**Background**

An operator flies survey instruments and relief supplies to remote sites that have no runway. It needs an uncrewed aircraft that takes off and lands vertically and cruises on a fixed wing: a hybrid, petrol-electric VTOL drone. Two people bring it on a trailer, assemble it on grass and fly it the same day. Damaged sections are replaced in the field.

**Goals**

- Carry any payload up to 30 kg, measuring up to 300 x 240 x 180 mm, loaded from below, without ballast.
- Cruise at 100 km/h for 3 hours with the full payload. Hold up to 40 L of petrol for longer flights with less payload.
- Hover for 4 minutes in all per flight, with a fifth of the stored energy left.
- Come apart into sections that each fit a trailer bed of 3.0 x 1.8 m. No leads are to be joined by hand in the field.
- Let a person stop the drives on the ground without reaching into any propeller's disc.

**Constraints**

- Take-off mass: 130 kg at most, the limit of the flight permit.
- Span 6.75 m, the class the permit is written for; length 4.2 m at most.
- Flight loads of 3.8 g at full mass, with a factor of 1.5 to failure. Landings of 2 g.
- At least 300 mm clear under the payload bay.
- Wind up to 12 m/s in the hover; -20 to +40 °C; rain.
- Petrol and its vapour must be kept from the electrical equipment.
- Volume: 40 aircraft a year.
- The maker is a small aircraft builder with metal, wood, plastics, composite and electronics workshops, and with suppliers for castings, mouldings, machining, sheet work, tube and catalogue flight equipment.

---

Positions: x runs aft from the nose, y to the right, z up from the ground, all in mm.

## What 130 kg asks for

1. **Hover.** The weight is 130 x 9.81 = 1,275 N, or 319 N for each of four rotors.
2. **Flight.** At 3.8 g the wing lifts 4,850 N. Its area is about 3.4 m², so cruise at 100 km/h needs a lift coefficient of 1,275 / (473 x 3.4) = 0.8, which a cambered section gives.
3. **Cruise power.** At an assumed lift-to-drag ratio of 12 and a propeller efficiency of 70%, 1,275 / 12 x 27.8 / 0.7 = 4.2 kW.

## Separate rotors for lifting and for cruising

4. **Energy.** Three hours take 12.6 kWh. The 14 kg of lift packs hold 26 Ah x 89 V = 2.3 kWh, so an all-electric aircraft would need about 77 kg of packs. Petrol at 0.5 kg/kWh needs 6.3 kg. An engine cruises; batteries only lift.
5. **Arrangement.** A tail-sitter needs no lift rotors, but it shows its whole wing to the wind: 88 Pa x 3.4 m² x 1.2 = 360 N at 12 m/s. It also can't be loaded from below. Tilting rotors would add joints that carry full thrust. Four fixed lift rotors on two booms and one pusher need neither.
6. **Four rotors, not eight.** Eight could survive a lost motor, but each must then be able to hold its corner alone, so none gets smaller, and the extra motors, controllers and propellers add 4 x 4.15 = 16.6 kg. That risk stays open until the operator has answered whether it can be borne. A lost motor drops the aircraft, so a fence set in the autopilot keeps every hover and transition within an area cleared of people. The size of that area is still to be worked out, and the aircraft doesn't fly before it is.
7. **Rotor size: 1,194 mm.** Hover takes about 250 A, so the packs last 26 / 250 x 60 = 6.2 minutes, or 5.0 with a fifth kept back. Rotors of 900 mm would need a third more power and give only 3.8. Booms at y ±1,090 leave about 97 mm between the rear discs and the pusher's, seen from above.
8. **Yaw.** Each rotor leans 4° outward. Its side force, 319 x sin 4° = 22 N at about 1 m from the balance point, gives 22 N m. That is somewhat more than its drag torque of about 18 N m and acts in the same sense.

## Drives

9. **Lift motors.** Hover takes 5.6 kW each at the terminals, about 18 N m at the shaft at 2,600 rpm, and about 20 N m for the front pair when the balance point lies 80 mm further forward. The motor is rated at 20 N m and peaks at 30. Full thrust is 550 N, 1.7 times the hover share, and takes about 18 x 550 / 319 = 31 N m, slightly more than that peak: the controllers must hold it to about 530 N, or the motor must be larger. Each motor has its own 200 A controller and 150 A fuse.
10. **Pusher.** The two-stroke twin gives 21.7 N m at 7,200 rpm, 16.4 kW; what cruise doesn't use serves climb and transition. Four rubber mounts carry it on 12 mm plywood.
11. **Control surfaces.** Elevator and ailerons need about the same; for an aileron it is 473 Pa x 0.12 m² x 0.1 m x 0.3 = 1.7 N m at cruise. Each servo is rated at 4 N m.

## A wing that slides together

12. **Spars.** A carbon centre spar, 55 x 4, enters a 60 mm sleeve in each inner wing by 393 mm. A 55 x 2 joiner carries the outer wing and enters the same sleeve by 390 mm. An inner tube doubles the joiner at its bolt hole and at the joint.
13. **Weakest sections.** With no relief from the wing's own weight, the root moment is 2,780 N m. At 1.5 times that, the centre spar sees 4,170,000 x 27.5 / 210,000 = 546 MPa at the root, and up to about 630 MPa further in, at the keels. The 40 x 2 outer spar, just outboard of its second splice, sees 1,170,000 x 20 / 43,200 = 542 MPa. The tubes must therefore have mostly lengthwise fibres, and the wing needs a load test.
14. **Boom joint.** Two M8 bolts hold each boom to a milled 7075 rib. The front one also passes through sleeve and joiner, so it locks the outer wing. One rear rotor alone at full thrust gives 550 x 1.13 = 622 N m about the spar. Carbon cloth at 45° makes the inner wing a torsion box. I estimate 26,000 N m/rad a side with the root, hence 1.4° of twist.
15. **Heat.** ASA skins move about 2,105 x 0.00009 x 40 = 7.6 mm along the carbon tubes. The outer skins are fast at the joint rib only; the tip has 10 mm of room.

## Balance, fuel and feet

16. **Payload ahead, fuel in the middle.** The bay lies at x 770 and the tank at 1,464, close to the balance point. A 30 kg payload draws the balance forward by about 30 x 675 / 130 = 156 mm. Moving the packs from x 300 to x 1,000 gives back 14 x 700 / 130 = 75 mm. They stand in the nose up to 15 kg of payload and behind the bay above that.
17. **Vapour.** A tight frame and a 3 mm wall part the tank's bay from the electrics. A scupper round the filler drains through the belly.
18. **Legs.** Two bows of 8 mm 7075 plate, 80 wide. At 2 g each foot takes 638 N, 292 mm outside the leg block: 186,000 / 853 = 218 MPa, under half of yield.

## Making forty a year

- **32 shells each, 1,280 a year:** formed from ASA sheet and trimmed. Moulded laminates would be lighter, but each would hold its mould through a cure. The shapes need draft and open sides. Glass-faced foam, 8 mm thick, stiffens canopy, hatch, wing and tail skins.
- **Frames, keels and ribs:** laser-cut plywood. Floor, keels, nose frame and firewall lock together by tabs, so they need no large jig.
- **Tail corners, tips, formers and connector seats:** printed in nylon powder, because their hollows and sockets would each need costly tools.
- **Motor rings, saddles and boom ribs:** milled aluminium. **Legs, doors, horns:** laser-cut sheet, bent where needed.
- **Tank:** rotation-moulded HDPE, seamless, with fluted sides.
- **Bought:** carbon tube, engine, motors, controllers, propellers, packs, servos, avionics, connectors, latches and screws.

## Leads and hoses

- The main pair is 35 mm², with a 400 A fuse and a contactor, and runs to two copper bars under a hood. Pairs of 16 mm² go on to the motors.
- Floating connectors at roots, booms, outer wings and tail mate as the sections slide home.
- Each antenna has a foot of its own, screwed to the boom rib 52 mm behind the rear boom bolt, and stays wired to the inner wing. Over the bolt it would have to come off with the boom, and its lead would be joined by hand.
- Two locking switches under the tailplane cut the lift contactor and the ignition.

## Order of assembly and service

1. Glue floor, keels and frames; add packs and centre spars.
2. Bond on the hulls; fit legs, payload door and equipment shelf; close the decks.
3. Raise the tank through the belly.
4. Build wings, booms and tail, each with its harness inside before it is shut.
5. Mount the engine, slide on the wings, bolt on the booms, slide in the tail.
6. Fit covers; check rotation and the stop circuit; fit propellers last.

For service, the tank comes down after six screws, three hoses and one plug.

## Check against the brief

- **Take-off mass with 30 kg and 3 hours' fuel: missed.** The budget of 87 kg empty would give 123 kg. My estimate of the pieces with their leads is about 106 kg, which gives 142 kg. At 130 kg about 18 kg of payload remains for 3 hours. Laminated shells and legs are the remedy, but they weigh under 20 kg now, and 12 kg must go, plus what the balance weights, new connectors, lead sleeves, extra latches and baffle add. A smaller engine has to help, at some cost in climb; a new mass estimate must show that this is enough.
- Payload bay: met, 323 x 270 x 217 mm.
- Balance from 0 to 30 kg without ballast: to be tested; it relies on moving the packs.
- Cruise for 3 hours: missed with 30 kg, because of the mass; to be tested with about 18 kg.
- 40 L of petrol: missed in flight, as its 30 kg on 106 kg empty makes 136 kg; losing those 12 kg cures it. The tank's volume is to be tested by filling.
- Hover: met by calculation for new, warm packs, 5.0 minutes with the reserve against 4. Not shown at -20 °C or for aged packs: their capacity has to be measured, and they may need warming before take-off.
- Span: met, 6.75 m. Length: met, 3.76 m, or 3.81 m with the front blades pointing ahead.
- Trailer: met with the lift propellers turned across their booms; the longest section is 2.58 m, and the fuselage is 1.53 m wide over its spar.
- No leads joined by hand: missed for the lift packs, which are plugged in by hand. The leads between the sections mate by themselves, and the antennas stay wired. The packs need a floating connector at each station, with shrouded contacts because the empty one is live.
- Stop from outside the discs: met; the switches are about 420 mm behind the rear discs.
- 3.8 g with a factor of 1.5: to be tested.
- 2 g landing: to be tested; the bows hold by calculation, but their blocks and the floor are not worked out.
- Clearance under the bay: met, 379 mm.
- 12 m/s wind, temperature and rain: to be tested.
- Vapour separation: missed until the leads cross the tank's bay in sealed sleeves and the side ribs are sealed round them, then to be tested; the motor leads and the root connectors lie on the tank's side of the frame.
- Two people, on grass, the same day: to be tested, with every section weighed first.
- Sections replaced in the field: not shown. The tubes' bolt holes are drilled at assembly, so spare sections fit only if all are drilled in one common jig, which is still to be designed.
- 40 a year: not shown. It leaves 250 / 40 = about 6 working days for each aircraft; formed shells suit that, but the hours and jigs for bonding, wiring and assembly are not worked out. Laminated shells mean 1,280 / 250 = about 5 lay-ups a working day, for which moulds and hands are still to be worked out.

Weak spots still open: the rear 405 mm of the canopy has no latch and may lift about 2 mm at 3.8 g, so it needs a third pair; the booms may pitch at about 8 Hz, for which the autopilot needs a notch filter, set to the measured frequency; the tank has no baffle and needs one against surging fuel. The gravest: the control surfaces have no mass balance. They can flutter and bring the aircraft down; they need balance weights, sized by a flutter calculation.

The model below doesn't have the lower mass, the sealed leads, the balance weights, the pack connectors, the extra canopy latches and the baffle yet. Its release waits for them, for the size of the cleared area, and for the operator's answer on a lost motor.

design.py (build123d, millimetres) builds the pieces and their assembly, and ends with product, the parts list, where each made piece names the folder of its shop programs. Its other words: bodies: what moves as one, the first standing still; joins: how the copies of a body hold; joints: a tree, each at 0 in the pose drawn; loops: pins that close a linkage; cables: drawn only; order: each copy with the way it comes from, and how far; show: about six seconds of the product at work; carries: the load of its use; yearly: how many are made in a year; spec: the ratings, loads, sizes and flows of such a product; drives: what moves each axis; tools: tool points with their payload; balances: it walks, flies, swims or balances. Part 1 of 6:

FILE: design.py
import math
from bisect import bisect
from functools import cache

from build123d import *


SIDES = (-1, 1)  # left, right

# Fuselage
HULL_WALL, BOND = 1.5, 0.15
NOSE_Z, WING_Z, BELLY_Z = 585, 740, 385
TIP_X, SEAM_X, CONE_X, FIREWALL_X = 30, 1135, 1870, 2135
HULL_W, BELLY_W, DECK_FULL, HULL_LEAN, BOW_LEAN, BOW_L = 285, 172, 0.82, 0.08, 0.2, 470
HULL_ROWS = [  # x, half width at the chine, crown, keel, half width of the flat belly
    (0, 4, 589, 581, 1), (30, 42, 618, 541, 8), (60, 80, 646, 503, 18), (110, 138, 690, 458, 40), (180, 205, 746, 420, 72),
    (260, 262, 808, 398, 104), (380, 314, 886, 387, 136), (470, 331, 929, BELLY_Z, 150), (560, 335, 942, BELLY_Z, 159), (680, 329, 923, BELLY_Z, 167),
    (830, 314, 878, BELLY_Z, BELLY_W), (960, 298, 847, BELLY_Z, BELLY_W), (SEAM_X, HULL_W, 823, BELLY_Z, BELLY_W),
    (1400, HULL_W, 820, BELLY_Z, BELLY_W), (1650, HULL_W, 812, BELLY_Z, BELLY_W), (CONE_X, HULL_W, 796, BELLY_Z, BELLY_W)]
CONE_ROWS = [  # x, half width, crown, keel, flat, chine, fullness of the deck
    (1780, HULL_W + 1.5, 802, BELLY_Z - 1.5, BELLY_W + 1.5, WING_Z + 1, DECK_FULL), (CONE_X, HULL_W, 796, BELLY_Z, BELLY_W, WING_Z, DECK_FULL),
    (1950, 276, 787, 395, 162, 724, 0.9), (2050, 247, 773, 432, 135, 685, 0.98), (FIREWALL_X, 212, 758, 480, 105, 652, 0.995)]
JOGGLE, LAP, RIM_BEVEL, GLUE_FILLET = 8, 25, 0.02, 1.2
CANOPY_X0, CANOPY_X1, SILL_Z0, SILL_Z1, PANEL_GAP = 236, 1095, 679, 755, 0.6
HATCH_X0, HATCH_X1, HATCH_W = 1225, 1490, 130
HATCH_RIM, RIVET_ROOM = 3, 20  # the hatch's liner stands back from its ends and its rails; foam leaves room round a keeper's rivets
CANOPY_RIM, FRAME_ROOM = 16, 8  # the canopy's liner stands back from its sills, and from the frames before and behind it
PROBE_D, PROBE_OUT, PROBE_IN, PROBE_Z, TRIM_R = 8, 70, 70, 586, 3
NOSE_TIP_ROOM, PROBE_BOSS = 8, 16  # the hollow in the tip has the nose's shape, set back by so much
TAPE_T, TAPE_LAP, BOOM_TAPE_LAP, SEAL_T, SEAL_LAP = 0.25, 10, 8, 1.5, 7

# Wing
SKIN, FLAP_SKIN, EDGE, EDGE_RAMP, NOSE_RELIEF = 0.8, 0.5, 1.8, 3.3, 0.4
CLOTH_T, CLOTH_BOND = 0.25, 0.05  # carbon at 45 degrees, which makes the inner wing a torsion box of about 45000 N m a radian
INNER_SKIN = SKIN - CLOTH_BOND - CLOTH_T
ROOT_Y, JOINT_Y, TIP_Y, HALF_SPAN, JOINT_GAP = 372, 1190, 3295, 3375, 0.4
WING_ROWS = [(ROOT_Y, 1190, 1845), (JOINT_Y, 1205, 1748), (TIP_Y, 1314, 1662)]  # y, leading edge, trailing edge
UPPER, LOWER, TAIL_FOIL = (0.095, 0.26, 0.62, 0.195), (0.034, 0.14, 0.4, 0.045), (0.05, 0.2, 0.44, 0.09)  # nose, knee, start of the flat, its slope
FLARE_FRONT, FLARE_REAR, FLARE_SOFT, BLEND = 42, 14, 110, 30
COVE_ROWS = [(1153, 2), (1161, 5), (1176, 10), (1200, 15), (1250, 18), (1330, 18), (1440, 18), (1560, 18), (1700, 16), (1800, 11), (1854, 2)]  # x, radius of the blend under the root
TIP_ROWS = [  # y, leading edge aft by, trailing edge aft by, rise of each, thickness
    (TIP_Y, 0, 0, 0, 0, 1), (3305, 2, 1, 1, 0, 0.98), (3320, 9, 6, 5, 2, 0.86), (3340, 26, 16, 15, 6, 0.64), (3360, 64, 30, 31, 12, 0.4), (HALF_SPAN, 148, 42, 44, 17, 0.24)]
TIP_LEAD, TIP_CHORD = WING_ROWS[2][1], WING_ROWS[2][2] - WING_ROWS[2][1]
TIP_WALL, TIP_SPIGOT = 2.6, (36, 230)
TIP_SEAM_X = TIP_LEAD + 245  # the tip is printed in two lengths

# Booms
BOOM_Y, BOOM_Z, BOOM_WALL, BOOM_TOP = 1090, 668, 1, 706
FRONT_MOTOR_X, REAR_MOTOR_X, POD_X, BOOM_END = 480, 2490, 457, 2830
BOOM_ROWS = [  # x, half width, top, bottom, half width of the flat
    (POD_X, 90, BOOM_TOP, 630, 52), (510, 86, BOOM_TOP, 630, 50), (570, 66, BOOM_TOP, 632, 32), (640, 47, BOOM_TOP, 632, 16), (700, 44, BOOM_TOP, 632, 14),
    (1060, 44, BOOM_TOP, 632, 14), (1130, 44, 710, 632, 14), (1175, 44, 720, 632, 16), (1200, 44, 726, 632, 18), (1235, 44, 722, 632, 20), (1320, 44, 718, 632, 20),
    (1430, 44, 721, 632, 20), (1680, 44, 731, 632, 18), (1780, 44, 717, 632, 14), (1900, 44, BOOM_TOP, 632, 14), (2280, 44, BOOM_TOP, 632, 14), (2350, 50, BOOM_TOP, 632, 18),
    (2420, 74, BOOM_TOP, 630, 40), (REAR_MOTOR_X, 84, BOOM_TOP, 629, 50), (2555, 72, BOOM_TOP, 630, 40), (2620, 44, 702, 635, 12), (2700, 32, 699, 638, 2), (BOOM_END, 28.5, 696.5, 639.5, 0.5)]

# Tail
TAIL_X, TAIL_CHORD, TAIL_FIXED, FIN_LEAN, FIN_L = 3275, 415, 325, 30, 538
TAIL_Y, TAIL_Z = BOOM_Y - FIN_L * math.sin(math.radians(FIN_LEAN)), BOOM_Z + FIN_L * math.cos(math.radians(FIN_LEAN))
FIN_ROOT, ELBOW, SPIGOT, ELBOW_WALL, FIN_ROOT_WALL = 42, 35, 15, 2.4, 3.5
POD_R, POD_FRONT, POD_JOINT = 29, -75, 235
POD_TAIL = [(POD_JOINT, POD_R), (300, 27.5), (355, 21), (395, 11), (TAIL_CHORD, 2)]
TAIL_SPAR_X, TAIL_SPAR_D, TAIL_SPAR_WALL, FIN_SPAR_FOOT, SPAR_SHORT = 110, 25, 1, -19.5, 8
TAIL_CABLE_X, TAIL_WAY, STRIP_W, TUBE_WAY = 172, 26, 10, 18
FIN_SKIN_L, TAIL_SKIN_L = FIN_L - FIN_ROOT - ELBOW - 2 * BOND, 2 * (TAIL_Y - ELBOW - BOND)
FIN_RIB_YS, TAIL_RIB_YS = (-110, 110), (-500, -160, 160, 500)

# Control surfaces
HINGE_BACK, NOSE_AHEAD, NOSE_BEVEL, END_GAP = 3.6, 2.5, 20, 1.5
AILERON_Y, AILERON_L, AILERON_CHORD, AILERON_THROW, TAIL_THROW = 2600, 1200, 100, 20, 25
TAIL_FLAP = TAIL_CHORD - TAIL_FIXED - HINGE_BACK
AILERON_HINGES, ELEVATOR_HINGES, RUDDER_HINGES = (-540, -190, 190, 540), (-700, -250, 250, 700), (-180, 60, 180)
HINGE_PIN, HINGE_L, KNUCKLE, HINGE_POCKET = 4.8, 26, 6.6, 14
SERVO_L, SERVO_W, SERVO_H, SERVO_AXIS, SERVO_OFF, LUG_L, LUG_PITCH, LUG_Y, LUG_T = 40, 20, 38, 10, 5, 54, 48, 13, 2.5  # standard servo case
ARM_L, ARM_T, LINK_L, BALL_W, ARM_Y = 29, 4, 85, 6, -20.5
TRAY_D, TRAY_FLANGE, TRAY_DEPTH, TRAY_SCREW_R, TRAY_LEAD_Y, COVER_T = 80, 94, 22, 34, 14, 1
TRAY_WALL, TRAY_WAY, STRUT_W, STRUT_H, WELL_DEPTH = 1.6, 10, 16, 11, 26
HORN_T, HORN_SCREWS, HORN_BLOCK_X, HORN_BLOCK_W, HORN_TAP, FLAP_NOSE = 2, ((25, 11), (43, 11)), 51, 28, 9, 18
RECEIVER_Y, SWITCH_Y, SWITCH_PITCH, STOP_D = 2250, 330, 30, 12  # under the outer wings and the tailplane

# Spars and ribs, for 3.8 g at 130 kg
FIT, SLIDE, PLAY, FLOAT, LEAD_IN = 0.1, 0.2, 0.4, 0.6, 1  # bond line; play of a load between its chocks, of a tube in its sleeve, and round a plug's nose
SPAR_X, SPAR_Z, REAR_X, REAR_Z, OUTER_X, OUTER_Z = 1360, 758, 1520, 755, 1414, 753
JOINER_D, JOINER_WALL, SLEEVE_D, DOWEL_D, REAR_D, OUTER_D = 55, 2, 60, 16, 20, 40
CENTRE_SPAR_Y, CENTRE_DOWEL_Y, JOINER_YS, DOWEL_YS, OUTER_SPAR_END = 765, 470, (800, 1695), (1100, 1695), 3255
INSERT_WALL, INSERT_YS, JOINER_HOLE = 2.8, (1000, 1260), 9.5  # the joiner is doubled from before its bolt hole to past the joint: 190 MPa there at 1.5 x 3.8 g
SLIP, SPAR_SLIP = 4, 10  # room for the outer wing's skins to shrink along the tubes, at the first rib and at the tip
JOINT_RIB_T, RIB_T, STOUT_RIB_T, RIB_RIM, DOUBLER_XS = 3, 4, 12, 9, (1312, 1550)
MID_RIB_Y, BOX_RIB_Y, OUTER_RIB_YS = 780, 1051, (1680, 2070, 2460, 2850, 3240)
POWER_X, POWER_Z, POWER_PLUG_D, SIGNAL_X, SIGNAL_Z, SIGNAL_PLUG_D, PLUG_L = 1275, 755, 40, 1466, 757, 30, 24
BOOM_RIB_T, BOOM_BOLT_XS, BOOM_BOLT_ZS, SADDLE_TOP, LUG_W, LUG_HOLE, LEAD_HOLE = 16, (SPAR_X, 1580), (798, 765), 714, 20, 30, 62
SIGNAL_WAY, PLUG_WAY, SPLICE_T, SPLICE_WALL = 20, 40, 16, 3.5
BOOM_PLUG_D, BOOM_PLUG_L, BOOM_PLUG_Z, SEAT_WALL = 56, 36, 736, 2.5
WING_BOLT_Y, BLOCK_X, BLOCK_Y, BLOCK_BELOW, BLOCK_ABOVE = 445, 30, 16, 16, 22
LINER_T, LINER_ROOT_Y, RIB_SETBACK, CROSSING_Y, CROSSING_W, BOOM_ROOM_W, BOOM_ROOM_X = 8, 408, 60, 970, 50, 72, 1658

# Boom fittings
BOOM_TUBE_D, BOOM_TUBE_XS, TAIL_TUBE_D, TAIL_TUBE_WALL, TAIL_TUBE_XS = 54, (425, 2895), 50, 1.5, (2660, 3490)
LOCK_XS, LOCK_HOLE, FILLER_WEB, LEAD_IN_X = (2848, 2878), 5.2, 14, 2405
RING_T, RING_WALL, RING_EAR, RING_FOOT, SADDLE_T = 12, 5, 14, 650, 16
FORMER_T, LEAD_Y, LEAD_Z, BULKHEAD_L, BOOM_TAPE_END = 12, 35.5, 672, 14, 2700

# Lift units
MOTOR_Z, MOTOR_D, MOTOR_H, MOTOR_BASE, MOTOR_PCD, MOTOR_SHAFT = 708, 148, 70, 13, 100, 15
MOTOR_BOLT = MOTOR_PCD / 2 / math.sqrt(2)
BEARING_D, BEARING_W, BEARING_ZS = 32, 9, (4, 44)  # 6002
HUB_Z, HUB_D, HUB_T, HUB_PCD, HUB_PILOT, PROP_PLATE_D, PROP_PLATE_T = 74, 66, 16, 40, 10, 56, 3
LIFT_BLADE = [  # radius, chord, twist, thickness, droop
    (24, 44, 0, 12, 0), (74, 70, 10, 12, 0), (130, 102, 20, 10, 0), (200, 106, 17, 9, 0), (300, 88, 12, 7, 0), (420, 66, 9, 5, 0), (520, 48, 7, 4, 0), (575, 38, 6, 3, 1), (590, 30, 6, 3, 7), (597, 18, 6, 3, 17)]
ROTOR_CANT = 4  # the rotors lean outward
ROTOR_ANGLES, ROTOR_HANDS = (55, 103, 100, 60), (-1, 1, 1, -1)  # front left, front right, rear left, rear right; 1 turns anticlockwise from above
ESC_XS, ESC_L, ESC_W, ESC_H, ESC_TAB, ESC_LEAD_X, ESC_LEAD_Y = (712, 2232), 180, 62, 40, 8, 55, 25
FORMER_XS = (*(x + s * (ESC_L / 2 + ESC_TAB) for x in ESC_XS for s in SIDES), 1020, 1930)

# Engine
ENGINE_Z, ISOLATOR_L, ISOLATOR_STUD, ENGINE_PLATE_T, FIREWALL_T = 680, 25, 15, 6, 12
ENGINE_X = FIREWALL_X + ISOLATOR_L + ENGINE_PLATE_T
ISOLATORS = [(s * 95, z) for s in SIDES for z in (30, -100)]
ENGINE_PCD, GENERATOR_D, CARB_X, CARB_Y, THROTTLE_Z, STACK_Z, STAGGER, PORT_Y, PORT_Z, PORT_PITCH = 100, 128, 100, 82, 92, 112, 8, 95, -58, 50
FLANGE_X, PUSHER_HUB_D, PUSHER_HUB_T, PUSHER_PCD, PUSHER_PILOT, CRUSH_T, PUSHER_ANGLE = 254, 84, 36, 60, 25, 6, 38
PUSHER_BLADE = [(30, 44, 0, 30, 0), (70, 54, 30, 22, 0), (130, 66, 24, 14, 0), (210, 66, 15, 10, 0), (300, 54, 11, 7, 0), (370, 40, 9, 5, 0), (406, 27, 8, 3, 0)]
PIPE_D, PIPE_WALL, PIPE_DROP, PIPE_BEND, PIPE_R, PIPE_TAIL, PIPE_FLANGE_T, GASKET_T = 32, 1, 180, 25, 80, 64, 4, 1
BRACKET_T, BRACKET_Z, THROTTLE_THROW = 2, 68, 37.5

# Legs
LEG_XS, LEG_T, LEG_W, FOOT_W, KNEE_Y, LEG_LEAN, KNEE_R, FOOT_R, FOOT_FLAT = (1000, 1790), 8, 80, 62, 248, 25, 52, 52, 4
LEG_BOLTS, LEG_BOLT_HOLE, TEE_D = [(x, y) for x in (-20, 20) for y in (-55, 55)], 9, 10  # near the middle, so that the legs have little leverage on them

# Antennas and latches
FOOT_D, FOOT_BOSS, FOOT_FLOOR, FOOT_RIM, FOOT_SPIGOT, CONE_H, ANTENNA_D, ANTENNA_TOP = 66, 36, 10, 35, 42, 78, 16, 1235
COAX_Y, FOOT_X, FOOT_Z = 12, 1632, 755  # the foot stands on the boom rib, clear of the rear boom bolt
LATCH_W, LATCH_BASE, LATCH_LIFT, LATCH_RIVETS, KEEPER_RIVETS = 16, 1.2, 0.05, ((-9, 0), (-25, 0)), ((8, -5.5), (8, 5.5))
POST_X, LOOP_Z, PAD_T = 10.4, 5.5, 1
CANOPY_LATCH_XS, ROOT_LATCH_XS = (314, 690), (1256, 1730)

# Crate and equipment
PLY, FRAME_T, KEEL_Y, FLOOR_Z, KEEL_TOP, FINGER = 6, 9, 168, 405, 620, 60
NOSE_FRAME_X, FRONT_FRAME_X, MID_FRAME_X, REAR_FRAME_X = 430, CANOPY_X1 - 10, 1736, CONE_X - 1
FLOOR_XS, FINGER_XS = (NOSE_FRAME_X + PLY / 2, CONE_X + 20), (600, 900, 1240, 1440, 1640)
FLOOR_TOP, LONGERON, BLOCK_W = FLOOR_Z + PLY, 16, 76
FLOOR_WINDOWS, TRAY_WINDOWS = [(520, 130), (1140, 70)], [(-168, 76), (-68, 76), (68, 76), (168, 76)]  # x, length; the floor is whole under the front frame
NOSE_TAB_Z, FIREWALL_TAB_Z, FIREWALL_SLOT, CHINE_RELIEF, SEAL_RELIEF = 460, 610, 9, 12, 24
WINDOW_Z, WINDOW_H, FRONT_FRAME_TOP, VAPOUR_WALL_T, FRAME_WAY_Y, FRAME_WAY_Z, FRAME_WAY_D = 512, 152, 782, 3, 222, 665, 46
PACK_L, PACK_W, PACK_H, PACK_ROW, CHOCK, CHOCK_L, PACK_TAB = 112, 78, 205, 314, 15, 300, 80
# The packs trim the aircraft: they stand in the nose for payloads up to 15 kg, and behind the bay for 15 to 30 kg
PACK_STATIONS = ((300, NOSE_TAB_Z + FINGER / 2 + PLY), (1000, WINDOW_Z - WINDOW_H / 2 + PLY))  # x, top of the floor
TANK_X, TANK_L, TANK_W, TANK_H, TANK_R, TANK_WALL, NECK_X, NECK_D, NECK_H, BUNG_D, PICKUP_Y = 1464, 526, 272, 331, 36, 3, -5, 76, 16, 50, 12
# The filler stands on a step, with its mouth under the tank's crown: the tank takes 40 L, and keeps 3% of air for the petrol to swell into
STEP_X, STEP_H, STEP_R, FILLER_X, FILLER_D, FILLER_H = -112, 285, 20, -186, 68, 24
FLUTE_XS, FLUTE_R, FLUTE_DEPTH = (-70, 78), 40, 5  # upright flutes stiffen the tank's sides
SCUPPER_D, SCUPPER_W, SCUPPER_ZS, SCUPPER_WALL, SCUPPER_BORE, SCUPPER_COLLAR, SPOUT_D, SPOUT_Y = 100, 190, (7, 69), 1.5, 76, 6, 7, 75
# The tank is strapped to a tray, and comes down out of the belly with it
TANK_PLAY, TANK_CHOCK_T, TANK_CHOCK_H, SIDE_CHOCK_X, SIDE_CHOCK_L, SIDE_CHOCK_H = 1.5, 12, 44, 1495, 16, 70
BEARER_PITCH, BEARER_W, BEARER_Y, TANK_SILL_W, TANK_DOOR_T, TANK_DOOR_LAP = 230, 24, 150.5, 10, 0.8, 10
SPIGOT_D, SPIGOT_BORE, SPIGOT_TOP, SENDER_X = 4, 3, 22, -14  # for hose of 3.2 bore
STRAP_W, STRAP_T, TANK_STRAP_XS = 25, 1.5, (1330, 1580)
BAY_X, BAY_L, BAY_W, BAY_R, DOOR_T, DOOR_LAP, SILL_W = 770, 330, 270, 12, 1.5, 18, 25
RAIL_X, RAIL_W, RAIL_H, RAIL_PITCH = 110, 20, 12, 60
SHELF_X, SHELF_L, SHELF_T, SHELF_SCREW_X = 680, 480, 2, 200
SHELF_TOP = KEEL_TOP + SHELF_T
EAR = 6
UNITS = {  # length, width, height
    "autopilot": (95, 45, 32), "radio": (80, 55, 22), "backup": (110, 48, 40), "regulator": (110, 70, 38), "fuse": (96, 34, 30), "sensor": (60, 34, 26), "ignition": (70, 45, 24)}
UNIT_SPOTS = {"autopilot": (-165, 62), "radio": (-165, 126), "backup": (-20, 126), "regulator": (55, -118), "fuse": (-170, 0), "sensor": (-55, 0)}  # on the shelf
SHELF_WINDOWS = [(-155, -105, 104, 56), (55, -118, 84, 44), (-20, 126, 84, 30), (-165, 126, 56, 32), (-165, 62, 68, 24), (-35, 62, 104, 50), (-46, -92, 44, 104), (140, 138, 150, 30), (184, -138, 80, 30), (92, 78, 56, 52)]
IGNITION_SPOT, GNSS_D, CONTACTOR_SPOT, CONTACTOR_D = (-140, 640), 50, (50, 0), 58
BOARD_SPOT, BOARD_L, BOARD_W, BOARD_T, BOARD_HOLE_IN, STANDOFF_H = (-155, -105), 150, 90, 1.6, 5, 8
HEADERS = {"Regulator": (0, 26), "Backup": (0, 3), "Throttle": (12, -30), "Left wing": (33, -30), "Right wing": (57, -30), "Autopilot": (-24, -36), "Radio": (-58, 36), "Stop": (-68, 20), "Contactor": (-68, 0),
           "Ignition": (-68, -24)}
BUS_XS, BUS_L, BUS_W, BUS_T, BUS_POST_Y, BUS_POST_H, BUS_PITCH = (162, 200), 176, 25, 4, 78, 25, 22
MOTOR_LUG, FUSE_LUG, MAIN_LUG = (6.4, 14, 2, 9, 13), (8.4, 16, 2, 9, 13), (8.4, 18, 3, 12, 16)  # hole, width and thickness of the palm, barrel, its place
STARTER_BARREL = 6  # for 4 to 6 mm2
STARTER_LUG, STARTER_FUSE_LUG = ((*palm, STARTER_BARREL, reach) for *palm, _, reach in (MOTOR_LUG, FUSE_LUG))
LUG_BARREL_H, FUSE_W, FUSE_H, BUSH_D, BUSH_L, BUSH_FLANGE, BUSH_T, WASHER_T = 14, 20, 18, 8.2, 19, 14, 2, 1.6
HOOD_L, HOOD_W, HOOD_H, HOOD_WALL, DIVIDER_H, LID_W, LID_SCREW_Y = 90, 194, 65, 1.5, 46, 53, 92
VENT_X, VENT_Y, VENT_D = 1640, -330, 12  # under the left wing root, well outboard of the exhausts
SPILL_X, SPILL_Y, SPILL_D, SPILL_HOSE = 1114, 40, 16, 10  # the scupper's drain, out of line with the exhausts
DRAIN_D, DRAIN_Y, NOSE_DRAIN_X, DOOR_DRAIN_XS = 8, 30, 560, (-253, -115, 115, 253)
CLINCH = {3: (4.2, 6.3, 1.5), 6: (8.7, 11, 4), 8: (10.5, 12.7, 5.5)}  # shank, body, height

CHINE_RISE = math.atan2(WING_Z - NOSE_Z, SEAM_X)
SILL_RISE = math.atan2(SILL_Z1 - SILL_Z0, CANOPY_X1 - CANOPY_X0)
CHINE = Pos(0, 0, NOSE_Z) * Rot(0, -math.degrees(CHINE_RISE), 0)
SILL = Pos(CANOPY_X0, 0, SILL_Z0) * Rot(0, -math.degrees(SILL_RISE), 0)
CANOPY_L = (CANOPY_X1 - CANOPY_X0) / math.cos(SILL_RISE)
STUB_RIB_Y, ROOT_RIB_Y, END_RIB_Y, JOINT_RIB_Y = (y + s * (JOINT_GAP + JOINT_RIB_T) / 2 for y in (ROOT_Y, JOINT_Y) for s in SIDES)
SIDE_RIB_Y, STUB_DOUBLER_Y, ROOT_DOUBLER_Y = HULL_W + BOND + RIB_T / 2, STUB_RIB_Y - (JOINT_RIB_T + STOUT_RIB_T) / 2, ROOT_RIB_Y + (JOINT_RIB_T + STOUT_RIB_T) / 2
BLOCK_H, BEARER_H, BEARER_L = FLOOR_Z - BELLY_Z - HULL_WALL, FLOOR_Z - BELLY_Z, 2 * (KEEL_Y - PLY - 1)
TANK_WAY_L, TANK_WAY_W, BELLY_WAY_W = TANK_L + 2 * TANK_PLAY, TANK_W + 2 * (STRAP_T + TANK_PLAY), 2 * (KEEL_Y - PLY)
BEARER_XS = [TANK_X + k * BEARER_PITCH for k in (-1, 0, 1)]
BEARER_SPOTS, BEARER_HOLES = [(x, s * BEARER_Y) for x in BEARER_XS for s in SIDES], [(Pos(0, s * BEARER_Y, 0), TEE_D + 0.5, BEARER_H + 4) for s in SIDES]
LONGERON_XS = (FLOOR_XS[0], FRONT_FRAME_X - FRAME_T / 2)
LONGERON_HOLES = [(Pos(SHELF_X + s * SHELF_SCREW_X - LONGERON_XS[0], 0, 0), 2.2, LONGERON + 2) for s in SIDES]
BLOCK_HOLES = [(Pos(x, y, 0), TEE_D + 0.5, BLOCK_H + 4) for x, y in LEG_BOLTS]
SILL_HOLES, SILL_Y = [(Pos(s * RAIL_X, 0, 0), TEE_D + 0.5, BLOCK_H + 4) for s in SIDES], (BAY_W + SILL_W) / 2
LEG_SPOTS, DOOR_SPOTS = [(x + u, v) for x in LEG_XS for u, v in LEG_BOLTS], [(BAY_X + u * RAIL_X, v * SILL_Y) for u in SIDES for v in SIDES]
RAIL_L, RAIL_SPOTS = BAY_W - 4, [(BAY_X + u * RAIL_X, v * 2 * RAIL_PITCH) for u in SIDES for v in SIDES]
BOOM_BORE, TAIL_BORE, INSERT_D = TAIL_TUBE_D + PLAY, TAIL_TUBE_D - 2 * TAIL_TUBE_WALL, JOINER_D - 2 * JOINER_WALL - 2 * FIT
PLUG_D = INSERT_D - 2 * INSERT_WALL - 2 * FIT
FIREWALL_WAYS, GROMMET_D, SQUEEZE = ((-40, 592), (40, 592)), 22, 0.4  # for the leads and the fuel hose
IGNITION_EARS, PILOT_D = [(IGNITION_SPOT[0], IGNITION_SPOT[1] + s * (UNITS["ignition"][0] / 2 + EAR)) for s in SIDES], 2.2
SPLICE_YS = (JOINT_RIB_Y + (JOINT_RIB_T + SPLICE_T) / 2, OUTER_RIB_YS[0] - (STOUT_RIB_T + SPLICE_T) / 2 - SLIP)
ENGINE_PAD_HOLES = ((12, 30), (28, 30))
UP, DOWN = (Align.CENTER, Align.CENTER, Align.MIN), (Align.CENTER, Align.CENTER, Align.MAX)


# ---------------------------------------------------------------- lines of the airframe

def faired(rows, x):
    """The row at x, on a curve through the rows that never overshoots them."""
    rates = [[(q - p) / (b[0] - a[0]) for p, q in zip(a, b)] for a, b in zip(rows, rows[1:])]
    slopes = [rates[0], *([2 * p * q / (p + q) if p * q > 0 else 0 for p, q in zip(a, b)] for a, b in zip(rates, rates[1:])), rates[-1]]
    k = min(max(bisect([r[0] for r in rows], x) - 1, 0), len(rows) - 2)
    h = rows[k + 1][0] - rows[k][0]
    t = (x - rows[k][0]) / h
    if not 0 <= t <= 1:
        return [v + s * (x - rows[k + (t > 1)][0]) for v, s in zip(rows[k + (t > 1)], slopes[k + (t > 1)])][1:]
    return [(1 + 2 * t) * (1 - t) ** 2 * a + t * (1 - t) ** 2 * h * p + t * t * (3 - 2 * t) * b + t * t * (t - 1) * h * q for a, b, p, q in zip(rows[k], rows[k + 1], slopes[k], slopes[k + 1])][1:]


def steps(a, b, count):
    return [a + (b - a) * k / count for k in range(count + 1)]


def bezier(poles, t):
    return tuple((1 - t) ** 3 * a + 3 * t * (1 - t) ** 2 * b + 3 * t * t * (1 - t) * c + t ** 3 * d for a, b, c, d in zip(*poles))


def both_sides(run):
    """A run from the rim to the flat, the flat, and the run's mirror image."""
    back = [(-u, v) for u, v in run[::-1]]
    return [run, [run[-1], back[0]], back]


def chine_z(x):
    return NOSE_Z + x * math.tan(CHINE_RISE)


def bilge(w, chine, keel, flat, lean=HULL_LEAN):
    h = chine - keel
    return both_sides([bezier([(w, chine), (w - lean * 0.58 * h, chine - 0.58 * h), (flat + 0.7 * (w - flat), keel), (flat, keel)], t) for t in steps(0, 1, 10)])


def arch(w, chine, crown, full=DECK_FULL):
    end = math.asin(full)
    return [[(w * math.sin(a) / full, chine + (crown - chine) * (math.cos(a) - math.cos(end)) / (1 - math.cos(end))) for a in steps(end, -end, 18)]]


def nose_hull_line(x):
    w, _, keel, flat = faired(HULL_ROWS, x)
    return bilge(w, chine_z(x) - BOND, keel, flat, HULL_LEAN + BOW_LEAN * max(1 - x / BOW_L, 0) ** 2)


def nose_deck_line(x):
    w, crown, _, _ = faired(HULL_ROWS, x)
    foot = math.sqrt(1 - DECK_FULL ** 2)
    full = math.sqrt(1 - (foot + (1 - foot) * max(chine_z(x) - WING_Z, 0) / (crown - WING_Z)) ** 2)  # the lap follows the centre deck
    return arch(w * full / DECK_FULL, chine_z(x) + BOND, crown, full)


def centre_hull_line(x):
    return bilge(HULL_W, WING_Z - BOND, BELLY_Z, BELLY_W)


def cone_lines(x):
    w, crown, keel, flat, chine, full = faired(CONE_ROWS, x)
    return arch(w, chine, crown, min(full, 0.997)), bilge(w, chine, keel, flat)


def deck_z(x, y, chine=None):
    """Height of the fuselage's back; beyond the chine it runs on downhill."""
    w, crown, _, _ = faired(HULL_ROWS, x)
    chine, s, foot = chine or chine_z(x) + BOND, abs(y) / w, math.sqrt(1 - DECK_FULL ** 2)
    share = math.sqrt(1 - (DECK_FULL * s) ** 2) - foot if s < 1 else (1 - s) * DECK_FULL ** 2 / foot
    return chine + (crown - chine) * share / (1 - foot)


def foil_poles(foil, chord, scale):
    nose, knee, flat, slope = foil
    return [(0, BOND), (0.1 * nose * chord, nose * scale), (knee * chord, EDGE + slope * (1 - knee) * scale), (flat * chord, EDGE + slope * (1 - flat) * scale)]


def foil_line(foil, lead, trail, side=1, scale=None):
    """One face of an aerofoil, from the trailing edge to the nose."""
    poles = foil_poles(foil, trail - lead, scale or trail - lead)
    curve = [(lead + u, side * v) for u, v in (bezier(poles, t) for t in steps(1, 0, 14))]
    return [[(trail + EDGE_RAMP, side * BOND), (trail, side * EDGE)], [(trail, side * EDGE), curve[0]], curve]


def foil_z(foil, chord, u, scale=None):
    poles, low, high = foil_poles(foil, chord, scale or chord), 0, 1
    if u >= poles[3][0]:
        return EDGE + (poles[3][1] - EDGE) * (chord - u) / (chord - poles[3][0])
    for _ in range(40):
        t = (low + high) / 2
        low, high = (t, high) if bezier(poles, t)[0] < u else (low, t)
    return bezier(poles, t)[1]


def edges_at(y):
    """Leading and trailing edge; inside the root they flare into the fuselage."""
    a, b = WING_ROWS[:2] if y <= JOINT_Y else WING_ROWS[1:]
    lead, trail = (p + (q - p) * (y - a[0]) / (b[0] - a[0]) for p, q in zip(a[1:], b[1:]))
    flare = min(max(ROOT_Y - y, 0) / (ROOT_Y - HULL_W), 1.15) ** 2.5
    return (lead, trail) if y >= ROOT_Y else (a[1] - FLARE_FRONT * flare, a[2] + FLARE_REAR * flare)


def wing_line(side):
    return lambda y: foil_line(UPPER if side > 0 else LOWER, *edges_at(y), side, None if y >= ROOT_Y else WING_ROWS[0][2] - WING_ROWS[0][1])


def wing_z(x, y, side=1):
    lead, trail = edges_at(abs(y))
    return WING_Z + side * foil_z(UPPER if side > 0 else LOWER, trail - lead, x - lead)


def underside_z(x, y):
    lead, trail = edges_at(abs(y))
    return WING_Z - foil_z(LOWER, trail - lead, x - lead, WING_ROWS[0][2] - WING_ROWS[0][1])


def tail_line(side):
    return lambda _: foil_line(TAIL_FOIL, 0, TAIL_CHORD, side)


def merged(a, b, reach):
    """The higher of two surfaces, with a fillet where they cross."""
    return max(a, b) + max(reach - abs(a - b), 0) ** 3 / (6 * reach ** 2)


def centre_deck_z(x, y):
    """The wing's upper face flows into the back, and its round nose into the sharp chine."""
    lead, trail = edges_at(min(abs(y), ROOT_Y))
    inward = min(max(ROOT_Y - abs(y), 0) / (ROOT_Y - HULL_W), 1)
    u, chord, soft = abs(x - lead), trail - lead, FLARE_SOFT * inward ** 2 * (3 - 2 * inward)
    wing = math.copysign(1, x - lead) * foil_z(UPPER, chord, u * u / (u + soft + 1e-9) * (chord + soft) / chord, WING_ROWS[0][2] - WING_ROWS[0][1])
    wing -= 0.5 * max(x - trail, 0) + 30 * max(1 - (y / HULL_W) ** 2, 0) ** 3
    ends = min(max(min(x - SEAM_X, CONE_X - x) / 120, 0), 1)
    return WING_Z + merged(merged(wing, deck_z(x, y, WING_Z) - WING_Z, 2 + 2 * BLEND * ends * ends * (3 - 2 * ends) * min(inward * 4, 1)), -16, 10)


def centre_deck_line(y):
    lead = edges_at(min(abs(y), ROOT_Y))[0]
    fore, aft = lead - SEAM_X + 24, CONE_X + 12 - lead
    spots = [lead + aft * (0.97 * math.sin(s * math.pi / 2.6) ** 2 / math.sin(math.pi / 2.6) ** 2 + 0.03 * s) for s in steps(1, 0, 34)] + [lead - fore * (0.8 * s * s + 0.2 * s) for s in steps(0, 1, 7)[1:]]
    return [[(x, centre_deck_z(x, y) - WING_Z) for x in spots]]


def boom_line(side):
    def line(x):
        w, top, bottom, flat = faired(BOOM_ROWS, max(x, POD_X))
        h, rim = (top if side > 0 else bottom) - BOOM_Z, side * BOND
        return both_sides([bezier([(w, rim), (w - 0.03 * abs(h), 0.56 * h), (flat + 0.56 * (w - flat), h), (flat, h)], t) for t in steps(0, 1, 8)])
    return line


# ---------------------------------------------------------------- lofts

def inset(line, x, side, depth, plate=0.0, rim=True):
    """The runs of line(x), moved inward by depth square to the surface, and so that a plate of that thickness fits."""
    runs = line(x)
    points, ahead, behind = ([r[0][0]] + [p for run in r for p in run[1:]] for r in (runs, line(x + 0.05), line(x - 0.05)))
    normals = [(side * (a[1] - b[1]) / math.dist(a, b), side * (b[0] - a[0]) / math.dist(a, b)) for a, b in zip(points, points[1:])]
    moved = []
    for k, p in enumerate(points):
        a, b = normals[max(k - 1, 0)], normals[min(k, len(normals) - 1)]
        size = math.hypot(a[0] + b[0], a[1] + b[1])
        n = ((a[0] + b[0]) / size, (a[1] + b[1]) / size)
        slope = sum((f - g) * m for f, g, m in zip(ahead[k], behind[k], n)) / 0.1
        d = (depth * math.hypot(1, slope) + plate / 2 * abs(slope)) * (2 / size if size < 1.9 else 1)
        moved.append((p[0] + d / n[0], p[1] + side * depth * RIM_BEVEL) if rim and k in (0, len(points) - 1) else (p[0] + d * n[0], p[1] + d * n[1]))
    starts = [sum(len(r) - 1 for r in runs[:k]) for k in range(len(runs))]
    return [moved[s:s + len(r)] for s, r in zip(starts, runs)]


def backward(runs):
    return [run[::-1] for run in runs[::-1]]


def closed(runs, put=lambda u, v: (u, v, 0)):
    """A closed wire through the runs: splines, with straight lines where they are short or don't meet."""
    edges = []
    for run, following in zip(runs, runs[1:] + runs[:1]):
        points = [Vector(put(*p)) for p in run]
        edges.append(Edge.make_line(*points) if len(run) == 2 else Edge.make_spline(points, parameters=list(range(len(run)))))
        if math.dist(run[-1], following[0]) > 1e-6:
            edges.append(Edge.make_line(points[-1], put(*following[0])))
    return Wire(edges)


def along_x(x, u, v):
    return Vector(x, u, v)


def along_y(hand):
    return lambda y, u, v: Vector(u, hand * y, v)


def in_frame(frame):
    plane = Plane(frame)
    return lambda x, u, v: plane.to_local_coords(Vector(x, u, v))


def lofted(section, stations, put):
    return Solid.make_loft([closed(section(x), lambda u, v: put(x, u, v)) for x in stations], ruled=len(stations) == 2)


def bays(section, frames, put):
    """One smooth loft from each frame to the next, as one solid."""
    lofts = [lofted(section, steps(a, b, 3 if b - a > JOGGLE else 1), put).faces() for a, b in zip(frames, frames[1:])]
    return Solid(Shell([lofts[0][-2], *(face for faces in lofts for face in faces[:-2]), lofts[-1][-1]])).fix()


def skin(line, stations, side, wall, put=along_x, sunk=lambda x: 0, rim=True, loft=lofted):
    """A shell of even wall under the line; sunk lowers it for a lap."""
    return loft(lambda x: inset(line, x, side, sunk(x), rim=rim) + backward(inset(line, x, side, sunk(x) + wall, rim=rim)), stations, put)


def between(shape, axis, low, high):
    way = {"x": (1, 0, 0), "y": (0, 1, 0), "z": (0, 0, 1)}[axis]
    for at, keep in ((low, Keep.TOP), (high, Keep.BOTTOM)):
        if at is not None:
            shape = shape.split(Plane(Vector(way) * at, z_dir=way), keep)
    return shape


NOSE_STATIONS = [12, *(row[0] for row in HULL_ROWS if TIP_X < row[0] < SEAM_X), SEAM_X - JOGGLE, SEAM_X, SEAM_X + LAP + 35]
CANOPY_STATIONS = [x for x in NOSE_STATIONS if 150 < x < SEAM_X]
DECK_HALF = [45, 115, 170, 210, 240, 264, HULL_W, 304, 324, 344, 362, 367, ROOT_Y, ROOT_Y + JOGGLE]
DECK_STATIONS = [-y for y in DECK_HALF[::-1]] + DECK_HALF
CONE_STATIONS = [CONE_X + BOND, *(row[0] for row in CONE_ROWS[2:])]
BOOM_STATIONS = [row[0] for row in BOOM_ROWS]
UNDERSIDE_STATIONS = steps(HULL_W + BOND, ROOT_Y - JOINT_GAP / 2, 8)
INNER_STATIONS = [ROOT_Y + JOINT_GAP / 2, JOINT_Y - JOINT_GAP / 2]
MIDDLE_STATIONS, OUTER_STATIONS = [JOINT_Y + JOINT_GAP / 2, OUTER_RIB_YS[0] - BOND], [OUTER_RIB_YS[0] + BOND, TIP_Y - BOND]  # the skins meet on the first rib
NOSE_ENDS = {-1: (SEAM_X - 1) / math.cos(CHINE_RISE), 1: (SEAM_X + LAP) / math.cos(CHINE_RISE)}  # the laps end square to the chine


def lap(side):
    return lambda x: (HULL_WALL + (2 * BOND if side > 0 else BOND)) * (x >= SEAM_X)


def nose_shell(line, side):
    return between(skin(line, NOSE_STATIONS, side, HULL_WALL, in_frame(CHINE), lap(side), loft=bays), "x", TIP_X, NOSE_ENDS[side])


def cone_section(x, depth, plate=0.0):
    """Deck and bilge of the tail cone, which meet in the chine."""
    ring = lambda s: cone_lines(s)[0] + backward(cone_lines(s)[1]) + [cone_lines(s)[0][0][:2]]
    runs = inset(ring, x, 1, depth, plate, rim=False)[:-1]
    corner = (-runs[0][-1][0], runs[0][-1][1])
    runs[0][0] = runs[-1][-1] = corner
    return runs


def pod_nose(runs):
    """The boom's round nose: half of its first section, turned about the upright."""
    return Solid.revolve(Face(closed(runs, lambda u, v: (POD_X, u, v))), 180, Axis((POD_X, 0, 0), (0, 0, 1)))


def boom_shell(side):
    outer, inner = (inset(boom_line(side), POD_X, side, d)[0] for d in (0, BOOM_WALL))
    nose = pod_nose([outer, [outer[-1], (0, outer[-1][1])], [(0, inner[-1][1]), inner[-1]], inner[::-1]])
    return skin(boom_line(side), BOOM_STATIONS, side, BOOM_WALL, loft=bays).fuse(nose, glue=True)


@cache
def centre_deck_shell():
    return skin(centre_deck_line, DECK_STATIONS, 1, HULL_WALL, along_y(1), rim=False, loft=bays)


def rib_runs(lines, y, thickness, wall=SKIN):
    return inset(lines(1), y, 1, wall + FIT, thickness) + backward(inset(lines(-1), y, -1, wall + FIT, thickness))


def foil_runs(lines, y, side, depth, thickness=0.0, relief=0.0):
    """One face of an aerofoil, depth under its surface; the relief at its nose leaves room for the seam's tape."""
    runs, sunk = (inset(lines(side), y, side, d, thickness) for d in (depth, depth + relief))
    return [*runs[:2], runs[2][:-4] + sunk[2][-4:]]


def foil_face(lines, y, depth=0.0, thickness=0.0, end=None, deeper=0.0, relief=0.0):
    """An aerofoil's whole section, depth under its surface and deeper under the upper one, cut square at end."""
    upper, lower = (foil_runs(lines, y, side, depth + deeper * (side > 0), thickness, relief) for side in (1, -1))
    if end is None:
        return Face(closed(upper + backward(lower)))
    cut = [[(end, run[1][1] + (run[0][1] - run[1][1]) * (end - run[1][0]) / (run[0][0] - run[1][0])), run[1]] for run in (upper[1], lower[1])]
    return Face(closed([cut[0], upper[2], lower[2][::-1], cut[1][::-1]]))


def tape_section(runs, lap):
    """A tape inside a seam. runs(side, depth) leads away from the seam, that deep under each shell's inner face."""
    def leg(side, depth):
        edge = closed([runs(side, depth)]).edges().filter_by(GeomType.BSPLINE)[0]
        return [tuple(edge.position_at(s, PositionMode.LENGTH))[:2] for s in steps(0, lap, 4)]
    near, far = FIT, FIT + TAPE_T
    return [leg(1, near)[::-1], leg(-1, near), leg(-1, far)[::-1], leg(1, far)]


def frame_face(x, thickness, relief=CHINE_RELIEF):
    """The room inside the fuselage at x, with a relief at each chine."""
    if x > CONE_X - thickness:
        runs = cone_section(x, HULL_WALL + (BOND if x > CONE_X else FIT / 2), thickness)
    elif x > SEAM_X:
        runs = inset(centre_hull_line, x, -1, HULL_WALL + FIT)
    else:
        runs = inset(nose_deck_line, x, 1, HULL_WALL + BOND, thickness) + backward(inset(nose_hull_line, x, -1, HULL_WALL + BOND, thickness))
    y, z = runs[0][0]
    return Face(closed(runs)).cut(*(Pos(hand * y, z) * Face(Wire.make_circle(relief)) for hand in SIDES))


def stub_runs(y, thickness=0.0, xs=None, short=(5, 5)):
    """The room between the centre deck and a root underside, for a plate of that thickness."""
    def inside(height, side, wall, x, y):
        slope = math.hypot(height(x + 0.5, y) - height(x - 0.5, y), height(x, y + 0.5) - height(x, y - 0.5))
        return side * (height(x, y) - WING_Z) - (wall + BOND) * math.hypot(1, slope)
    lead, trail = edges_at(y)
    xs = steps(*xs, 10) if xs else [lead + short[0] + (trail - lead - sum(short)) * (0.85 * s * s + 0.15 * s) for s in steps(0, 1, 28)]
    return [[(x, side * min(inside(height, side, wall, x, y + s * thickness / 2) for s in SIDES)) for x in xs[::-side]] for height, side, wall in ((centre_deck_z, 1, HULL_WALL), (underside_z, -1, SKIN))]


# ---------------------------------------------------------------- places

def on_surface(height, x, y, heading):
    """A place on the surface z = height(x, y): z upward, square to it, x along heading."""
    normal = Vector(height(x - 0.5, y) - height(x + 0.5, y), height(x, y - 0.5) - height(x, y + 0.5), 1).normalized()
    way = Vector(heading)
    return Plane((x, y, height(x, y)), way - normal * way.dot(normal), normal).location


def sill_y(x):
    """Where the canopy's lower edge lies on the deck."""
    z, low, high = SILL_Z0 + (x - CANOPY_X0) * math.tan(SILL_RISE), 0, faired(HULL_ROWS, x)[0]
    for _ in range(40):
        y = (low + high) / 2
        low, high = (y, high) if deck_z(x, y) > z else (low, y)
    return y


def flipped(frame, side):
    return frame * Rot(180 if side < 0 else 0, 0, 0)


def point(place, x=0.0, y=0.0, z=0.0):
    return tuple(round(v, 3) for v in (place * Pos(x, y, z)).position)


def way(place, x=0.0, y=0.0, z=0.0):
    return tuple(round(v, 6) for v in (place * Pos(x, y, z)).position - place.position)


def ring_of(count, pcd, start=45):
    return [Rot(0, 0, start + 360 * k / count) * Pos(pcd / 2, 0) for k in range(count)]


WING, FLIP = Pos(0, 0, WING_Z), Rot(180, 0, 0)
BOOM_AXES = [Pos(0, hand * BOOM_Y, BOOM_Z) for hand in SIDES]
BOOMS = [axis * Rot(-hand * ROTOR_CANT, 0, 0) for axis, hand in zip(BOOM_AXES, SIDES)]
LEANS = [Rot(90 + hand * FIN_LEAN, 0, 0) for hand in SIDES]
TUBES = [axis * lean for axis, lean in zip(BOOM_AXES, LEANS)]
FINS = [Pos(TAIL_X, 0, 0) * tube for tube in TUBES]
FIN_FACES = [flipped(fin * Pos(0, (FIN_ROOT + FIN_L - ELBOW) / 2, 0), hand) for fin, hand in zip(FINS, SIDES)]  # z on the inner face
TAILPLANE = Pos(TAIL_X, 0, TAIL_Z) * FLIP  # z on the lower face
ELBOWS = [Pos(TAIL_X, hand * TAIL_Y, TAIL_Z) * Rot(-hand * (90 - FIN_LEAN) / 2, 0, 0) for hand in SIDES]
MOTORS = [boom * Pos(x, 0, MOTOR_Z - BOOM_Z) for x in (FRONT_MOTOR_X, REAR_MOTOR_X) for boom in BOOMS]
ROTORS = [motor * Rot(0, 0, angle) for motor, angle in zip(MOTORS, ROTOR_ANGLES)]
ESCS = [boom * Pos(x, 0, BOOM_TOP - BOOM_Z) * Rot(0, 0, turn) for x, turn in zip(ESC_XS, (0, 180)) for boom in BOOMS]  # -x toward the motor
ENGINE = Pos(ENGINE_X, 0, ENGINE_Z)
AFT, AHEAD = Rot(0, 90, 0), Rot(0, -90, 0)
CRANK = ENGINE * Rot(PUSHER_ANGLE + 90, 0, 0) * AFT
PORTS = [ENGINE * Pos(CARB_X + hand * STAGGER, hand * PORT_Y, PORT_Z) * Rot(0, 0, 0 if hand > 0 else 180) for hand in SIDES]
FEET = [Pos(FOOT_X, hand * BOOM_Y, FOOT_Z) * Rot(0, 0, 0 if hand < 0 else 180) for hand in SIDES]
LEAD_WAYS = [on_surface(lambda x, y: wing_z(x, y, -1), POWER_X, hand * BOOM_Y, (1, 0, 0)) for hand in SIDES]  # z into the wing
BOOM_PLUGS = [Pos(POWER_X, hand * BOOM_Y, BOOM_PLUG_Z) for hand in SIDES]
WING_BOLTS = [Pos(REAR_X, hand * WING_BOLT_Y, REAR_Z) for hand in SIDES]
VENT, SPILL, PACK_FLOORS = on_surface(underside_z, VENT_X, VENT_Y, (1, 0, 0)), Pos(SPILL_X, SPILL_Y, BELLY_Z), [Pos(x, 0, z) for x, z in PACK_STATIONS]
SHELF, BUNG, FILLER = Pos(SHELF_X, 0, SHELF_TOP), Pos(TANK_X + NECK_X, 0, FLOOR_TOP + TANK_H + NECK_H), Pos(TANK_X + FILLER_X, 0, FLOOR_TOP + STEP_H)

TRAIL_SWEEP = math.degrees(math.atan2(WING_ROWS[1][2] - WING_ROWS[2][2], TIP_Y - JOINT_Y))
AILERON_Z = (UPPER[3] - LOWER[3]) * AILERON_CHORD / 2
AILERONS = [Pos(edges_at(AILERON_Y)[1], hand * AILERON_Y, WING_Z) * Rot(0, 0, hand * TRAIL_SWEEP) * Pos(-AILERON_CHORD, 0, AILERON_Z) * FLIP for hand in SIDES]
FLAPS = [*AILERONS, *(face * Pos(TAIL_FIXED + HINGE_BACK, 0, 0) for face in (TAILPLANE, *FIN_FACES))]  # y on the hinge line, z on the servo's side
AILERON_FOIL = (AILERON_CHORD, EDGE + (UPPER[3] + LOWER[3]) * AILERON_CHORD / 2, LOWER[3], UPPER[3])  # chord, half thickness at the hinge, slopes of both faces
TAIL_FLAP_FOIL = (TAIL_FLAP, EDGE + TAIL_FOIL[3] * TAIL_FLAP, TAIL_FOIL[3], TAIL_FOIL[3])
FLAP_FOILS = [AILERON_FOIL] * 2 + [TAIL_FLAP_FOIL] * 3
FLAP_HINGES = [AILERON_HINGES] * 2 + [ELEVATOR_HINGES] + [RUDDER_HINGES] * 2


def servo_face(foil):
    return Pos(0, 0, foil[1]) * Rot(0, math.degrees(math.atan(foil[2])), 0)

def far_face(foil):
    return Pos(0, 0, -foil[1]) * Rot(0, -math.degrees(math.atan(foil[3])), 0) * FLIP


TRAY_ON_FACE = Pos(-LINK_L - SERVO_AXIS, 0, 0)
SERVO_IN_TRAY = Pos(SERVO_AXIS, ARM_Y, -SERVO_W / 2)
HORN_ON_FACE = Pos(0, ARM_Y, 0)
TRAYS = [flap * servo_face(foil) * TRAY_ON_FACE for flap, foil in zip(FLAPS, FLAP_FOILS)]
HORNS = [flap * servo_face(foil) * HORN_ON_FACE for flap, foil in zip(FLAPS, FLAP_FOILS)]
WELLS = [*(tray * Pos(0, hand * (AILERON_Y - RECEIVER_Y), 0) for tray, hand in zip(TRAYS, SIDES)), TRAYS[2] * Pos(0, -SWITCH_Y, 0)]  # two receivers, the stop switches
HORN_BLOCK = Pos(0, ARM_Y + HORN_SCREWS[0][1], 0)
THROTTLE = ENGINE * Pos(CARB_X, 0, THROTTLE_Z)
SERVOS = [tray * SERVO_IN_TRAY for tray in TRAYS] + [THROTTLE * Pos(-LINK_L, 0, 0)]
LINKS = [servo * Pos(0, -(ARM_T + BALL_W) / 2, ARM_L) for servo in SERVOS]
HINGES = [flap * Pos(0, y, 0) for flap, ys in zip(FLAPS, FLAP_HINGES) for y in ys]

# x of a latch runs from its body, on the part that stays, or at the root on the wing, to its keeper
CANOPY_LATCHES = [on_surface(deck_z, x, hand * sill_y(x), (-math.sin(SILL_RISE), -0.2 * hand, 1)) for hand in SIDES for x in CANOPY_LATCH_XS]
HATCH_LATCHES = [on_surface(centre_deck_z, x, 0, (s, 0, 0)) for x, s in ((HATCH_X0, 1), (HATCH_X1, -1))]
ROOT_LATCHES = [on_surface(wing_z, x, hand * ROOT_Y, (0, -hand, 0)) for hand in SIDES for x in ROOT_LATCH_XS]


def seat(place, height, spots):
    """The place, laid on the surface under the middle of these rivets."""
    middle, sunk = [sum(v) / len(spots) for v in zip(*spots)], 0
    for _ in range(6):
        x, y, z = point(place, *middle, sunk)
        sunk += (height(x, y) - z) * way(place, z=1)[2]
    return on_surface(height, x, y, way(place, 1)) * Pos(-middle[0], -middle[1], LATCH_LIFT)


def hooked(latch, height):
    """The keeper's place, with its post against the latch's loop."""
    keeper = seat(latch, height, KEEPER_RIVETS)
    reach = max(point(latch.inverse() * keeper, POST_X, 0, z)[0] for z in (LOOP_Z, LOOP_Z + 3))
    return seat(latch * Pos(POST_X - reach, 0, 0), height, KEEPER_RIVETS)


LATCHES = [seat(p, h, LATCH_RIVETS) for places, h in ((CANOPY_LATCHES, deck_z), (HATCH_LATCHES, centre_deck_z), (ROOT_LATCHES, wing_z)) for p in places]
KEEPERS = [hooked(latch, deck_z if k < len(CANOPY_LATCHES) else centre_deck_z) for k, latch in enumerate(LATCHES)]


# ---------------------------------------------------------------- holes: (place with z out of the face, diameter, depth)

def through(place, d, reach=4):
    return place * Pos(0, 0, reach), d, 2 * reach


def rivet_holes(places, spots, frame):
    return [through(frame.inverse() * p * Pos(*s), 2.5, 3) for p in places for s in spots]


def bores(holes):
    return [place * Solid.make_cylinder(d / 2, depth, Plane((0, 0, -depth))) for place, d, depth in holes]


def drill_points(holes):
    return [place * Solid.make_cone(0, d / 2, 0.3 * d, Plane((0, 0, -depth - 0.3 * d))) for place, d, depth in holes]


def leg_holes(x, frame):
    return [through(frame.inverse() * Pos(x + u, v, BELLY_Z) * FLIP, LEG_BOLT_HOLE) for u, v in LEG_BOLTS]


def wing_hole(x, y, side, d):
    return through(flipped(Pos(x, y, wing_z(x, y, side) - WING_Z), side), d, 4 + d / 6)


NOSE_DECK_HOLES = rivet_holes(LATCHES[:4], LATCH_RIVETS, CHINE)
CANOPY_HOLES = rivet_holes(KEEPERS[:4], KEEPER_RIVETS, SILL)
DRAINS = [Pos(NOSE_DRAIN_X, hand * DRAIN_Y, BELLY_Z) * FLIP for hand in SIDES]  # they drain and air the nose
UNDERSIDE_HOLES = {-1: [through(WING.inverse() * VENT * FLIP, VENT_D)], 1: []}
CENTRE_HULL_HOLES = leg_holes(LEG_XS[1], Pos()) + [through(Pos(SPAR_X, hand * HULL_W, SPAR_Z) * Rot(-90 * hand, 0, 0), JOINER_D + 3, 8) for hand in SIDES]
CENTRE_DECK_HOLES = rivet_holes(LATCHES[4:6], LATCH_RIVETS, WING) + rivet_holes(KEEPERS[6:], KEEPER_RIVETS, WING)
HATCH_HOLES = rivet_holes(KEEPERS[4:6], KEEPER_RIVETS, WING)
TRAY_HOLE = [through(Pos(TAIL_FIXED + HINGE_BACK, 0, 0) * servo_face(TAIL_FLAP_FOIL) * TRAY_ON_FACE, TRAY_D)]
TAILPLANE_HOLES = TRAY_HOLE + [through(TAILPLANE.inverse() * WELLS[2], TRAY_D)]
BOOM_UPPER_HOLES = [
    *(through(Pos(x + u * MOTOR_BOLT, v * MOTOR_BOLT, BOOM_TOP - BOOM_Z), 22, 8) for x in (FRONT_MOTOR_X, REAR_MOTOR_X) for u in SIDES for v in SIDES),
    *(through(Pos(x, 0, BOOM_TOP - BOOM_Z), 4.5) for x in FORMER_XS[:4]),
    *(through(Pos(x + s * ESC_LEAD_X, v * ESC_LEAD_Y, BOOM_TOP - BOOM_Z - 6), 18, 12) for x, s in zip(ESC_XS, (1, -1)) for v in SIDES),
    *(through(Pos(x, 0, faired(BOOM_ROWS, x)[1] - BOOM_Z), d, d / 3) for x, d in ((POWER_X, LEAD_HOLE + 8), *((x, LUG_HOLE + 5) for x in BOOM_BOLT_XS)))]
BOOM_LOWER_HOLES = [through(Pos(x + u * MOTOR_BOLT, v * MOTOR_BOLT, 632 - BOOM_Z) * FLIP, 12, 8) for x in (FRONT_MOTOR_X, REAR_MOTOR_X) for u in SIDES for v in SIDES]
